Subject: Right-angle tube coupling, 3/4 to 3/8 inch

Hello,

We build wet benches for chip factories. In each chemical cabinet a 3/4 inch line turns a corner and continues as a 3/8 inch line. We need a right-angle reducing fitting for that corner, about 20,000 a year. It must take our existing PFA tubes: 19.05 x 15.87 mm and 9.53 x 6.35 mm.

The lines carry ultrapure water, HF, HCl, sulphuric acid, ammonia solution and peroxide. Pressure is up to 6 bar at room temperature, and 2 bar with acid at 150 °C. Wetted surfaces must meet SEMI F57. Nothing in the fitting may corrode in the fumes or give off metal ions. We run 2.5 l/min and want the liquid to stay below 2 m/s.

The cabinets are crowded. From the crossing of the tube axes, the fitting may reach 65 mm along either tube, and it may be 45 mm thick, measured square to the plane of the tubes. There is nothing to screw it to, so the tubes carry it; please stay under 120 g.

Fitters work in gloves and poor light. They may use hand tools, but no heat or glue inside the cabinet. They must know when a joint is tight enough without measuring anything, and must be able to tighten it further if it weeps in later years. The joint must also come apart again. At room temperature and full pressure, a 200 N tug along either tube must not pull it out.

We are aiming at a factory cost of about €15, with tooling spread over five years. We assume you have what any fluoropolymer fittings firm has: machining, welding, moulding, extrusion and a cleanroom, with outside suppliers for tools, seals, springs and metalwork.

Regards,
Purchasing, wet process equipment

---

**What the line does to the fitting**

1. **Design pressure: 7 bar.** This leaves a margin over the 6 bar asked for. The pressure pulls on the large tube with 0.7 MPa × π × 15.87²/4 = 138 N, and on the small one with 22 N. With the 200 N tug, the joints must hold about 340 N and 222 N.

2. **The small bore sets the speed.** 2.5 l/min is 41.7 ml/s. Through 6.35 mm (31.7 mm²) that gives 1.3 m/s, so nothing may be much narrower than the small tube.

**Turning and reducing in one corner**

3. **One reducing elbow.** An equal 3/4 inch elbow with a separate reducer would use up nearly 60 mm of the 65 mm before the reducer begins, and adds two joints that can leak. Bolted flanges lose too: a common 3/4 inch pipe flange is about 98 mm across, against 45 mm allowed.

4. **PFA for everything wetted.** Polypropylene cannot stand 150 °C. PVDF is at its limit there and suffers in ammonia. PTFE stands both but cannot be injection moulded. The nuts are PFA as well, so they expand with the body.

**Holding a slippery tube**

5. **A sleeve inside the tube.** A flared tube end needs heat at the cabinet. An O-ring round the tube needs costly perfluoro rubber and still a separate grip for 340 N. A sleeve pressed into the tube does both jobs. The tube stretches over a bulge of 21.5 mm (small: 9.35 mm) and shrinks into the waist behind it. The covered bulge is 23.9 mm across (11.7 mm), so it cannot pass the nut's hole of 19.45 mm (9.93 mm).

6. **The nut pinches the tube on the nose.** Nose and pressing face both slope at 30°. At the right tightness they stand 1.0 mm apart, while the stretched wall is about 1.35 mm thick (small: 1.2 to 1.3 mm). The estimated thrust is 630 N and 290 N, to be tested. If the inner lip and the tongue's inner face (7) both leak, pressure acts over the 21.5 mm socket and pushes back with 0.7 × π × 21.47²/4 = 253 N, still well below the large nut's thrust.

**Sealing sleeve to body**

7. **A tongue in a groove, and a lip on a cone.** The tongue is 1.2 mm thick and the groove 1.0 mm wide, so both faces seal. With every diameter held to ±0.07 mm, each face is 0.06 to 0.34 mm tight on the diameter. The tongue stops 0.6 mm above the groove's floor, so the floor cannot hold the lip off its seat. The 40° lip meets a 45° cone at the bore first, which keeps liquid out of the groove.

**The thick small neck**

8. **A deep socket lined by a long sleeve.** The small neck is 21.2 mm across to give its gauge ring a shoulder. Round a plain bore it would be about 7 mm thick, and our presses mould no sound section over about 5.5 mm. So the socket reaches down to 7.6 mm from the corner and leaves 5.2 mm of wall. A 37 mm sleeve lines it.

9. **A flattened crown in the large bore.** The round bore, almost 8 mm in radius, would break into the small groove. Under the socket its crown is held to 4.8 mm above the axis, which leaves 2.8 mm of wall.

**Knowing when it is tight**

10. **A clicking gauge ring.** A torque wrench is ruled out, and a bare stop leaves nothing for retightening. Twelve tabs on the nut's rim therefore flick two nubs on a ring. The nubs stand above the ring's stops by 1.1 mm (small: 0.9 mm), which is 0.55 turn of the 2 mm pitch (0.6 turn of 1.5 mm). The tabs push the nubs outward, not down, so the first click is as strong as the last.

11. **ETFE for the rings.** It is stiffer than PFA (about 900 against 550 MPa), which makes a firmer click. The rings see only fumes.

12. **Friction holds the nut.** The threads, 28 × 2 and 18 × 1.5 mm, climb at 1.3° and 1.5°. A friction coefficient of 0.1 already holds 5.7°.

13. **The stop comes before the nut bottoms.** With the tabs on the stops, the pressing faces are still 1.9 and 1.6 mm clear of the socket mouths.

**Making it**

At 20,000 a year all seven pieces are injection moulded. One body milled from solid would need a 59 × 58 × 32 mm block: 110 cm³, or about 235 g of PFA, over twice the mass of the whole fitting.

- **Body:** two mould halves part in the plane of both legs; a slide in each leg forms bore, groove and socket. Threads, ring notches and marking pads face the halves. The gate is on the corner, away from the seals.
- **Nuts:** a ribbed half, a tab plate and an unscrewing core. The end is 4.8 mm thick, with a ridge 1.8 mm higher at the pressing face; the ridge is narrow, so the largest ball that fits inside the plastic there is still under 5.5 mm.
- **Sleeves:** two cores along the axis and two side splits for the waist, so no seam crosses nose or tongue. The gate sits on a flat sunk 0.6 mm into the collar, which keeps its stub off the socket wall.
- **Rings:** two halves, with small slides under the 1.4 mm blades.
- **Bought parts:** none, only PFA and ETFE pellets and packaging. Wetted PFA is unfilled and left as moulded on polished cores.

**Putting it together**

1. Trim, gauge and wash the mouldings.
2. Push each ring over its thread, blades outward, until its keys snap into the notches.
3. Start each sleeve's tongue in its groove by hand; the fitter must be able to draw it out again.
4. Run the nuts on, stopping short of the sleeves. Leak-test samples and double-bag.
5. At the cabinet: unscrew the nut and draw out the sleeve, slide the nut onto the tube, press the sleeve into the tube with an insertion tool, insert both and tighten to the click.

**Check against the brief**

- **Tubes, right angle:** met; the sleeve bores are 15.87 and 6.35 mm.
- **6 bar:** to be tested. Pressure alone gives 0.7 × (13.3² + 10.74²)/(13.3² − 10.74²) = 3.3 MPa in the large port's outer wall, at the groove beside a ring notch. That is below a quarter of PFA's yield of about 14 MPa, but the tight tongue stretches this wall too, and its share must still be worked out.
- **2 bar at 150 °C:** to be tested; creep and heat are not worked out.
- **Chemicals, no metal:** met by PFA and ETFE. **SEMI F57:** to be tested.
- **Below 2 m/s:** met by estimate. The nut squeezes the small nose to about 5.8 mm at its stop, which gives 1.6 m/s.
- **65 mm reach:** met, 58.5 and 50.5 mm with the nuts just short of the click. **45 mm thickness:** met, 38 mm.
- **120 g:** met, 99 g. It needs no bracket lug.
- **Tight without measuring:** not met as drawn; the click should add a little over 3 N at the nut's rim, where friction already takes roughly 100 N, and a gloved hand won't notice 3% more. A nut left loose by mistake can leak hot acid, so before release the rings need much stiffer blades, worked out and then tried in gloves; they may cost some of the 7 mm of thickness still free.
- **Tightening again later:** met, 0.55 and 0.6 turn, less up to a twelfth of a turn before the first tab passes a nub.
- **No heat or glue:** met; none is used. **Comes apart:** to be tested. The nut unscrews and the sleeve stays in the tube, but the seated tongue must be worked out of its groove by hand.
- **200 N tug:** to be tested. Estimated pull-out is over 700 N and 350 N, even with a tube wall 0.1 mm thin.
- **€15:** not costed. Moulding, the absence of bought parts and the single elbow serve it.

Weak spots still open: a thin tube wall cuts the thrust to about 460 and 200 N. The small nut then presses with less than the 222 N pull (1), so a tug can lift its lip; with the leak in (6), the large one has barely more than 253 + 200 = 453 N. Before release, the 1.0 mm gap at the click must be made smaller on both, then tried on the thinnest tube. Holding ±0.07 mm on the seals is hard in PFA, which shrinks by several per cent, so first shots must be measured before the tools are finished.

design.py (build123d, millimetres) builds the pieces and their assembly, and ends with product, the parts list, where each made piece names the folder of its shop programs. Its other words: bodies: what moves as one, the first standing still; joins: how the copies of a body hold; joints: a tree, each at 0 in the pose drawn; stops: copies that meet at the end of a range; followers: pushed along until they touch; order: each copy with the way it comes from, and how far; show: about six seconds of the product at work; stands: false if it is held, hung or bolted down; part_of: the larger machine; limbs: a latch, tab or flap that bends as part of its piece; yearly: how many are made in a year; spec: the ratings, loads, sizes and flows of such a product; tolerances: datums, sizes and fits that matter, by piece.

FILE: design.py
from math import asin, cos, degrees, radians, sqrt, tan
from types import SimpleNamespace

from build123d import *


DRAFT, BORE_DRAFT = 0.6, 0.5
SLOPE, BORE_SLOPE = tan(radians(DRAFT)), tan(radians(BORE_DRAFT))
EDGE = 0.4
TUBE_WALL = 1.59  # inch PFA tube

# Body
NECK_BLEND = 1.5
FLANGE_D, FLANGE_T, FLANGE_DRAFT = 32, 3.2, 4
PAD_L, PAD_H, PAD_X, PAD_PROUD, PAD_R, PAD_DRAFT = 12.5, 11.5, -2, 0.4, 1.5, 5
THREAD_LEAD_IN = 0.8
WAIST_PLAY = 0.2  # round the tube's end in the socket
FLOOR_T = 2.8  # between the small groove and the large bore
MOUTH_BITE = 0.05  # the tapered mouth wedges the tube on the back of the bulge, more as the lip sinks in
GROOVE_W, GROOVE_DEPTH, GROOVE_ROUND, GROOVE_LEAD_IN = 1, 3.6, 0.3, 0.15  # sealing groove

# Sleeves
NOSE_ANGLE, BACK_ANGLE, CREST_L, BULGE_ROUND = 30, 20, 2, 1  # flanks and crest of the bulge
LAND = 0.2  # tip of nose and lip; the insertion tool's expansion ring opens the tube ahead of the nose
TONGUE_L, TONGUE_TIGHT, TONGUE_LEAD_IN = 3, 0.1, 0.3  # tight on each face, 0.2 on each diameter
SEAL_LIMIT = 0.07  # plus or minus, on each diameter of tongue and groove
COLLAR_PLAY = 0.1  # so that only the tongue grips
GATE_FLAT_L, GATE_SINK = 3, 0.6  # keeps the gate's stub off the socket's wall
LIP_ANGLE, LIP_TRAVEL = 40, 0.15  # the lip meets its 45 degree seat at the bore first, and can wedge in so far

# Nuts
RIBS, LONG_RIBS, TABS = 24, 8, 12
NUT_ROUND, RIB_SINK, RIB_SHORT = 1, 0.3, 0.2
HOLE_PLAY, HOLE_FLARE = 0.4, 1.5  # over the tube at the pressing face; degrees
END_WALL = 4.8  # solid, and as thick as can be moulded; the threaded pocket is deeper for it
FACE_PROUD = 1.8  # the end thickens toward the pressing face
CLICK_GAP = 1  # pressing face to nose at the first click; the stretched wall of about 1.35 springs them apart
TAB_L, TAB_OFF, TAB_DRAFT, TAB_TURN = 2.2, 0.45, 2, 22.5

# Gauge rings, of the stiffer ETFE; they are not wetted
RING_T, STOP_T, RING_PLAY, WEB_T = 3, 3.6, 0.2, 0.8
BLADE_T, BLADE_RISE, HEAD_L, HEAD_OUT, TOE_GAP = 1.4, 0.5, 3.4, 1, 1.5
NUB_W, NUB_L, NUB_RAMP = 2.5, 1.25, 75  # degrees from the tabs' path; the flatter heel lets the nut unscrew
KEY_W, KEY_CATCH, KEY_H, KEY_LEAD_IN, KEY_PLAY = 2.5, 0.5, 2.8, 1.2, 0.2
KEY_AT = 90  # degrees from the plane of the legs

# Ports; seat, shoulder and nut_at are measured from the corner along the leg.
# A nub stands above the ring's stops by rise, and reaches into the tabs' path from outside by flick
LARGE = SimpleNamespace(
    name="Large", leg=Plane((0, 0, 0), x_dir=(0, 0, 1), z_dir=(-1, 0, 0)),
    tube=19.05,  # takes 3/4 inch PFA tube, 19.05 x 15.87
    thread=28, pitch=2,  # maker's own stub trapezoidal thread, self-locking; drawn plain
    seat=27, collar=9, cone=0.8, waist_wall=1.4, bulge=1.4, face_w=1.6,
    neck_d=22, shoulder=22, ring_d=33, ring_turn=110, window=14, rise=1.1, flick=0.65, heel=40,
    nut_at=29, nut_turn=40, nut_d=38, nut_l=29.5,
    rib_l=18, rib_r=1.4, long_rib_r=1.2, tab_w=2.6, tab_h=1.3)
SMALL = SimpleNamespace(
    name="Small", leg=Plane.XY,
    tube=9.53,  # takes 3/8 inch PFA tube, 9.53 x 6.35
    thread=18, pitch=1.5,  # maker's own stub trapezoidal thread, self-locking; drawn plain
    seat=11.2, collar=24,  # a solid neck is too thick to mould: the socket cores it out and the sleeve lines it
    cone=0.5, waist_wall=1, bulge=0.5, face_w=0.6,
    neck_d=21.2, shoulder=20.8, ring_d=23, ring_turn=125, window=13, rise=0.9, flick=0.55, heel=35,
    nut_at=26.5, nut_turn=21, nut_d=25.5, nut_l=24,
    rib_l=12, rib_r=1.1, long_rib_r=0.95, tab_w=2.2, tab_h=1)
PORTS = (LARGE, SMALL)
AXIS_Z = LARGE.nut_d / 2
NOSE_SLOPE, BACK_SLOPE = tan(radians(NOSE_ANGLE)), tan(radians(BACK_ANGLE))


def covered(p, radius):
    # The tube's outside where it is stretched over this radius; its wall thins
    return sqrt(radius ** 2 + (p.tube / 2) ** 2 - p.bore_r ** 2)


for p in PORTS:
    p.bore_r = p.tube / 2 - TUBE_WALL
    p.waist_r = p.bore_r + p.waist_wall
    p.crest_r = p.waist_r + p.bulge
    p.throat_r = covered(p, p.waist_r) + WAIST_PLAY
    p.hole_r = (p.tube + HOLE_PLAY) / 2
    p.face_r = p.hole_r + p.face_w
    p.nut_depth = p.nut_l - END_WALL
    p.hole_at = p.nut_depth - FACE_PROUD + p.face_w / NOSE_SLOPE
    # The nut's travel until its tabs land on the ring's stops, and until they first reach the nubs
    p.to_stop = p.nut_at - p.tab_h - p.shoulder - STOP_T
    p.to_click = p.to_stop - p.rise
    # From the seat: the nose begins opposite the rim of the nut's pressing face
    face = p.nut_at + p.nut_depth - FACE_PROUD - p.to_click - p.seat
    p.nose = face - (p.crest_r + CLICK_GAP / cos(radians(NOSE_ANGLE)) - p.face_r) / NOSE_SLOPE
    p.tip = p.nose + (p.crest_r - p.bore_r - LAND) / NOSE_SLOPE
    p.crest = p.nose - CREST_L
    p.waist = p.crest - p.bulge / BACK_SLOPE
    p.socket_r = p.throat_r - p.crest * BORE_SLOPE
    p.gate_at = p.collar - GATE_FLAT_L
    p.gate_r = p.socket_r - COLLAR_PLAY + p.gate_at * BORE_SLOPE - GATE_SINK
    p.lip_r = p.bore_r + (p.tip + p.cone) * BORE_SLOPE
    # The socket ends behind the crest, so the nut never bottoms on it
    p.mouth = p.seat + p.crest


def passage(p):
    # The room in one leg: socket with a tapered mouth, sealing groove, cone seat and bore
    groove_r, floor = p.socket_r - GROOVE_W, p.seat - GROOVE_DEPTH
    mouth_r = covered(p, p.crest_r) - MOUTH_BITE
    corner_r = p.lip_r - (p.seat - p.cone) * BORE_SLOPE
    taper = (covered(p, p.crest_r) - covered(p, p.waist_r)) / (p.crest - p.waist)
    with BuildPart() as room:
        with BuildSketch(Plane.XZ) as section:
            with BuildLine():
                Polyline((0, -corner_r), (0, p.mouth), (mouth_r, p.mouth), (p.throat_r, p.mouth - (mouth_r - p.throat_r) / taper),
                         (p.socket_r, p.seat), (p.socket_r, floor), (groove_r, floor),
                         (groove_r, p.seat - EDGE), (groove_r - GROOVE_LEAD_IN, p.seat),
                         (p.lip_r + p.cone, p.seat), (p.lip_r, p.seat - p.cone), (corner_r, 0))
                CenterArc((0, 0), corner_r, 0, -90)
            make_face()
            fillet(section.vertices().filter_by_position(Axis.Y, floor - EDGE, floor + EDGE), GROOVE_ROUND)
        revolve(axis=Axis.Z)
        if p is LARGE:
            # The bore's crown dips under the small socket and leaves a full wall there
            crown = SMALL.seat - GROOVE_DEPTH - FLOOR_T
            with BuildSketch(Plane.XZ) as dip:
                Polygon((crown - 2 * p.lip_r * SLOPE, -p.lip_r), (p.lip_r, -p.lip_r), (p.lip_r, SMALL.socket_r + FLOOR_T),
                        (crown, SMALL.socket_r + FLOOR_T), align=None)
                fillet(dip.vertices().group_by(Axis.Y)[-1].sort_by(Axis.X)[0], FLOOR_T - EDGE)
            extrude(amount=p.lip_r, both=True, mode=Mode.SUBTRACT)
    return p.leg * room.part


def spigot(p):
    # The threaded outside of a socket
    with BuildPart() as end:
        with BuildSketch(Plane.XY.offset(p.shoulder)):
            Circle(p.thread / 2)
        extrude(amount=p.mouth - p.shoulder)
        chamfer(end.edges().sort_by(Axis.Z)[-1], THREAD_LEAD_IN)
        # Two square notches take the keys of the gauge ring
        with BuildSketch(Plane.XY.offset(p.shoulder)):
            with PolarLocations(p.thread / 2, 2, KEY_AT):
                Rectangle(2 * (KEY_CATCH + KEY_PLAY), KEY_W + 2 * KEY_PLAY)
        extrude(amount=KEY_H + KEY_PLAY, mode=Mode.SUBTRACT)
    return p.leg * end.part


def make_body():
    neck_r, front = LARGE.neck_d / 2, -LARGE.shoulder
    back = front + FLANGE_T
    with BuildPart() as body:
        # Large neck with the ball corner and the flange behind its ring
        with BuildSketch() as section:
            with BuildLine():
                Polyline((neck_r, 0), (front, 0), (front, FLANGE_D / 2), (back, FLANGE_D / 2),
                         (back + (FLANGE_D / 2 - neck_r) * tan(radians(FLANGE_DRAFT)), neck_r), (0, neck_r))
                CenterArc((0, 0), neck_r, 0, 90)
            make_face()
            fillet(section.vertices().filter_by_position(Axis.X, front + EDGE, -EDGE), EDGE)
        revolve(axis=Axis.X)
        # Small neck, blended in
        with BuildSketch():
            Circle(SMALL.neck_d / 2)
        extrude(amount=SMALL.shoulder)
        fillet(body.edges(Select.NEW), NECK_BLEND)
        # Label pads
        for side in (Plane.XZ, -Plane.XZ):
            with BuildSketch(side.offset(neck_r / 2)):
                with Locations((PAD_X, 0)):
                    RectangleRounded(PAD_L, PAD_H, PAD_R)
            extrude(amount=neck_r / 2 + PAD_PROUD, taper=PAD_DRAFT)
        for p in PORTS:
            add(spigot(p))
            add(passage(p), mode=Mode.SUBTRACT)
    return body.part


def sleeve(p):
    # Goes into the tube's end; z = 0 lies at the tip of the body's inner tube
    outer, inner = p.socket_r + TONGUE_TIGHT, p.socket_r - GROOVE_W - TONGUE_TIGHT
    lip, collar_r = p.cone - LAND, p.socket_r - COLLAR_PLAY
    with BuildPart() as part:
        with BuildSketch(Plane.XZ) as section:
            Polygon((p.bore_r, p.tip), (p.lip_r, -lip), (p.lip_r + LAND, -lip),  # bore and lip
                    (p.lip_r + LAND + (lip + LIP_TRAVEL) * tan(radians(LIP_ANGLE)), LIP_TRAVEL), (inner, LIP_TRAVEL),
                    (inner, -TONGUE_L), (outer, -TONGUE_L), (outer, 0),  # tongue
                    (collar_r, EDGE), (collar_r + p.collar * BORE_SLOPE, p.collar),  # relieved collar
                    (p.waist_r, p.collar), (p.waist_r, p.waist),  # shoulder that stops the tube, and waist
                    (p.crest_r, p.crest), (p.crest_r, p.nose), (p.bore_r + LAND, p.tip),  # bulge and nose
                    align=None)
            chamfer(section.vertices().group_by(Axis.Y)[0], TONGUE_LEAD_IN)
            fillet(section.vertices().filter_by_position(Axis.Y, p.waist - EDGE, p.nose + EDGE), BULGE_ROUND)
        revolve(axis=Axis.Z)
        # Sunk flat for the gate
        with Locations((p.gate_r + GATE_SINK, 0, p.gate_at)):
            Box(2 * GATE_SINK, p.tube, GATE_FLAT_L, mode=Mode.SUBTRACT)
    return part.part


def nut(p):
    wall_r = p.nut_d / 2 - p.rib_r + RIB_SINK
    with BuildPart() as part:
        # Cup, standing on its open rim
        with BuildSketch(Plane.XZ) as section:
            Polygon((p.thread / 2, 0), (wall_r, 0), (wall_r - p.nut_l * SLOPE, p.nut_l),
                    (p.hole_r + (p.nut_l - p.hole_at) * tan(radians(HOLE_FLARE)), p.nut_l), (p.hole_r, p.hole_at),  # tube hole
                    (p.face_r, p.nut_depth - FACE_PROUD),  # pressing face, sloped like the sleeve's nose
                    (p.thread / 2, p.nut_depth), align=None)
            chamfer([section.vertices().group_by(Axis.Y)[end].sort_by(Axis.X)[0] for end in (0, -1)], EDGE)
            fillet(section.vertices().group_by(Axis.Y)[-1].sort_by(Axis.X)[-1], NUT_ROUND)
            fillet(section.vertices().filter_by_position(Axis.Y, p.nut_depth / 2, p.nut_l - 2 * NUT_ROUND), EDGE)
        revolve(axis=Axis.Z)
        # Ribs for the hook spanner; every third runs on, lower, to the closed end
        for count, length, radius in ((RIBS, p.rib_l, p.rib_r), (LONG_RIBS, p.nut_l - RIB_SHORT, p.long_rib_r)):
            with BuildPart(mode=Mode.PRIVATE) as rib:
                with BuildSketch(Plane.XZ) as half:
                    Polygon((0, 0), (0, length), (length * SLOPE - radius, length), (-radius, 0), align=None)
                    fillet(half.vertices().group_by(Axis.Y)[-1].sort_by(Axis.X)[0], EDGE)
                revolve(axis=Axis.Z)
            with PolarLocations(wall_r - RIB_SINK, count):
                add(rib.part)
        # Tabs, whose outer corners flick the nubs of the gauge ring
        with BuildSketch(-Plane.XY):
            with PolarLocations(p.thread / 2 + TAB_OFF + TAB_L / 2, TABS, TAB_TURN):
                Rectangle(TAB_L, p.tab_w)
        extrude(amount=p.tab_h, taper=TAB_DRAFT)
    return part.part


def ring(p):
    rim_r, bore_r, key_r = p.ring_d / 2, p.thread / 2 + RING_PLAY, p.thread / 2 - KEY_CATCH
    root, toe, top = p.window / 2, TOE_GAP - p.window / 2, RING_T + BLADE_RISE
    nub_r = p.thread / 2 + TAB_OFF + TAB_L - p.flick + NUB_L / 2
    head = [(toe + HEAD_L, top), (toe, top), (toe, top - BLADE_T), (toe + HEAD_L, top - BLADE_T)]
    blade = [(root, RING_T), *head, (root, RING_T - BLADE_T)]
    with BuildPart() as part:
        # Base, with two raised stops for the nut's tabs and a window under each blade
        with BuildSketch():
            Circle(rim_r)
            Circle(key_r, mode=Mode.SUBTRACT)
        extrude(amount=STOP_T)
        with Locations((0, 0, RING_T)), PolarLocations(0, 2):
            Box(p.ring_d, p.ring_d, STOP_T, align=Align.MIN, mode=Mode.SUBTRACT)
        with BuildSketch(Plane.XY.offset(WEB_T)):
            Rectangle(p.window, 2 * p.ring_d)
        extrude(amount=STOP_T, mode=Mode.SUBTRACT)
        # Two slanting blades, then their heads, which stand out sideways
        for outline, radius in ((blade, rim_r), (head, rim_r + HEAD_OUT)):
            with BuildPart(mode=Mode.PRIVATE) as leaf:
                with BuildSketch(Plane.XZ):
                    Polygon(*outline, align=None)
                extrude(amount=p.ring_d, dir=(0, 1, 0))
                Cylinder(radius, p.ring_d, mode=Mode.INTERSECT)
            with PolarLocations(0, 2):
                add(leaf.part)
        # Every tab flicks a nub outward equally far, so the first click is as strong as the last.
        # As the tab leaves, the ring kicks back through the play of its keys, and the blades snap in freely
        with BuildSketch(Plane.XY.offset(top)):
            with PolarLocations(nub_r, 2, 90 - degrees(asin((toe + HEAD_L / 2) / nub_r))):
                Trapezoid(NUB_W, NUB_L, p.heel, NUB_RAMP, rotation=90)
        extrude(amount=STOP_T + p.rise - top)
        chamfer(part.edges().group_by(Axis.Z)[-1].group_by(SortBy.LENGTH)[-1], EDGE)
        # Bore with two keys that ramp over the thread and snap behind it
        Cylinder(bore_r, p.ring_d, mode=Mode.SUBTRACT)
        with BuildPart(mode=Mode.PRIVATE) as key:
            with BuildSketch(Plane.XZ):
                Polygon((bore_r + KEY_PLAY, 0), (bore_r + KEY_PLAY, KEY_H), (key_r, KEY_H), (key_r, KEY_LEAD_IN), align=None)
            extrude(amount=KEY_W / 2, both=True)
        with PolarLocations(0, 2, KEY_AT - p.ring_turn):
            add(key.part)
    return part.part


def make_large_sleeve():
    return sleeve(LARGE)


def make_small_sleeve():
    return sleeve(SMALL)


def make_large_nut():
    return nut(LARGE)


def make_small_nut():
    return nut(SMALL)


def make_large_ring():
    return ring(LARGE)


def make_small_ring():
    return ring(SMALL)


def on_leg(p, along, turn=0):
    return Location((0, 0, AXIS_Z)) * p.leg.location * Location((0, 0, along), (0, 0, turn))


def body_thread(p):
    return {"male": True, "d": p.thread, "pitch": p.pitch,
            "from": list(p.leg.z_dir * (p.shoulder + STOP_T)), "to": list(p.leg.z_dir * p.mouth)}


def nut_thread(p):
    return {"male": False, "d": p.thread, "pitch": p.pitch, "from": [0, 0, 0], "to": [0, 0, p.nut_depth]}


def seal_limits(p, place, tight):
    # Both faces of a tongue or its groove; any sleeve is then tight in any body
    return [{"at": list(place.from_local_coords((radius, 0, -TONGUE_L / 2))), "size": [-SEAL_LIMIT, SEAL_LIMIT]}
            for radius in (p.socket_r + tight, p.socket_r - GROOVE_W - tight)]


def tightened(p, travel):
    # The nut's angle after it has gone so far toward the corner
    return round(-360 * travel / p.pitch)


def nut_joint(p):
    return {"name": f"{p.name} nut", "type": "screw", "on": "elbow", "moves": f"{p.name} nut",
            "at": list(on_leg(p, p.nut_at).position), "axis": list(p.leg.z_dir), "pitch": p.pitch,
            "range": [tightened(p, p.to_stop), tightened(p, p.nut_at - p.mouth)], "comes_out": True}


def blade_limb(p, number, side):
    root, place = p.window / 2, Plane(on_leg(p, p.shoulder, p.ring_turn))
    xs, ys = sorted([side * (root - EDGE / 2), side * (TOE_GAP / 2 - root)]), sorted([0, side * p.ring_d])
    across = sqrt(((p.ring_d + p.thread) / 4) ** 2 - root ** 2)
    return {"name": f"{p.name} blade {number}", "of": f"{p.name} ring-1",
            "box": [[xs[0], ys[0], WEB_T + EDGE], [xs[1], ys[1], STOP_T + p.rise + EDGE]],
            "at": list(place.from_local_coords((side * root, side * across, RING_T - BLADE_T / 2))),
            "axis": list(-place.z_dir), "range": [0, degrees(p.flick / (p.window - TOE_GAP - HEAD_L))]}


if __name__ == "__main__":
    assembly = Compound(children=[
        Location((0, 0, AXIS_Z)) * make_body(),  # Body-1
        on_leg(LARGE, LARGE.shoulder, LARGE.ring_turn) * make_large_ring(),  # Large ring-1
        on_leg(SMALL, SMALL.shoulder, SMALL.ring_turn) * make_small_ring(),  # Small ring-1
        on_leg(LARGE, LARGE.seat) * make_large_sleeve(),  # Large sleeve-1
        on_leg(SMALL, SMALL.seat) * make_small_sleeve(),  # Small sleeve-1
        on_leg(LARGE, LARGE.nut_at, LARGE.nut_turn) * make_large_nut(),  # Large nut-1
        on_leg(SMALL, SMALL.nut_at, SMALL.nut_turn) * make_small_nut(),  # Small nut-1
    ])

MILKY = "#dfe4f5 translucent plastic"

product = {
    "name": "PFA reducing union elbow, 3/4 x 3/8 inch",
    "yearly": 20000,
    "part_of": "chemical line of a wet bench",
    "stands": False,  # in use it hangs on the user's tubes
    "pieces": {
        "Body": {"folder": "body", "material": "PFA", "finish": MILKY, "threads": [body_thread(p) for p in PORTS]},
        "Large ring": {"folder": "large_ring", "material": "ETFE", "finish": MILKY},
        "Small ring": {"folder": "small_ring", "material": "ETFE", "finish": MILKY},
        "Large sleeve": {"folder": "large_sleeve", "material": "PFA", "finish": MILKY},
        "Small sleeve": {"folder": "small_sleeve", "material": "PFA", "finish": MILKY},
        "Large nut": {"folder": "large_nut", "material": "PFA", "finish": MILKY, "threads": [nut_thread(LARGE)]},
        "Small nut": {"folder": "small_nut", "material": "PFA", "finish": MILKY, "threads": [nut_thread(SMALL)]}},
    "bodies": {"elbow": ["Body-1"], "Large nut": ["Large nut-1"], "Small nut": ["Small nut-1"]},
    "joins": [["Large ring-1", "Body-1", "snap"], ["Small ring-1", "Body-1", "snap"],
              # The nut presses each tongue home through the tube, as drawn; it is packed only started, so the fitter can draw it out
              ["Large sleeve-1", "Body-1", "press"], ["Small sleeve-1", "Body-1", "press"]],
    "tolerances": {"Body": {"features": [face for p in PORTS for face in seal_limits(p, p.leg.offset(p.seat), 0)]},
                   **{f"{p.name} sleeve": {"features": seal_limits(p, Plane.XY, TONGUE_TIGHT)} for p in PORTS}},
    "joints": [nut_joint(p) for p in PORTS],
    "stops": [{"joint": f"{p.name} nut", "at": tightened(p, p.to_stop), "between": [f"{p.name} nut-1", f"{p.name} ring-1"]}
              for p in PORTS],
    "limbs": [blade_limb(p, number, side) for p in PORTS for number, side in ((1, 1), (2, -1))],
    "followers": [{"joint": f"{p.name} blade {number}", "between": [f"{p.name} blade {number}", f"{p.name} nut-1"], "toward": -1}
                  for p in PORTS for number in (1, 2)],
    "order": [{"put": ["Body-1"]},
              *[{"put": [f"{p.name} {piece}-1"], "from": list(p.leg.z_dir), "travel": 30}
                for piece in ("ring", "sleeve", "nut") for p in PORTS]],
    "show": [{"move": {"Large nut": 1620, "Small nut": 1800}, "seconds": 1.5},
             *[{"move": {f"{p.name} nut": tightened(p, p.to_click + past)}, "seconds": 1.2}
               for p in PORTS for past in (EDGE, EDGE + p.pitch / 4)]],
    "spec": {
        "mates": [[f"{p.name} nut-1", f"PFA tube {p.tube} x {2 * p.bore_r:.2f} socket",
                   list(on_leg(p, p.nut_at + p.nut_l).position), list(p.leg.z_dir)] for p in PORTS],
        "wetted": ["Body-1", "Large sleeve-1", "Small sleeve-1"],
        "meets": ["ultrapure water", "HF", "HCl", "H2SO4", "NH4OH", "H2O2"],
        "bar": 7, "range_c": [-18, 200],  # 7 bar up to 60 C, falling to 2.5 bar at 200 C
        "grams": 99,
        "loads": [{"in": "Body-1", "bar": 7}],
        "flows": [{"of": "water", "bar": 7, "in": [-LARGE.mouth, 0, AXIS_Z], "out": [0, 0, AXIS_Z + SMALL.mouth],
                   "bore": 2 * SMALL.bore_r}]},
}
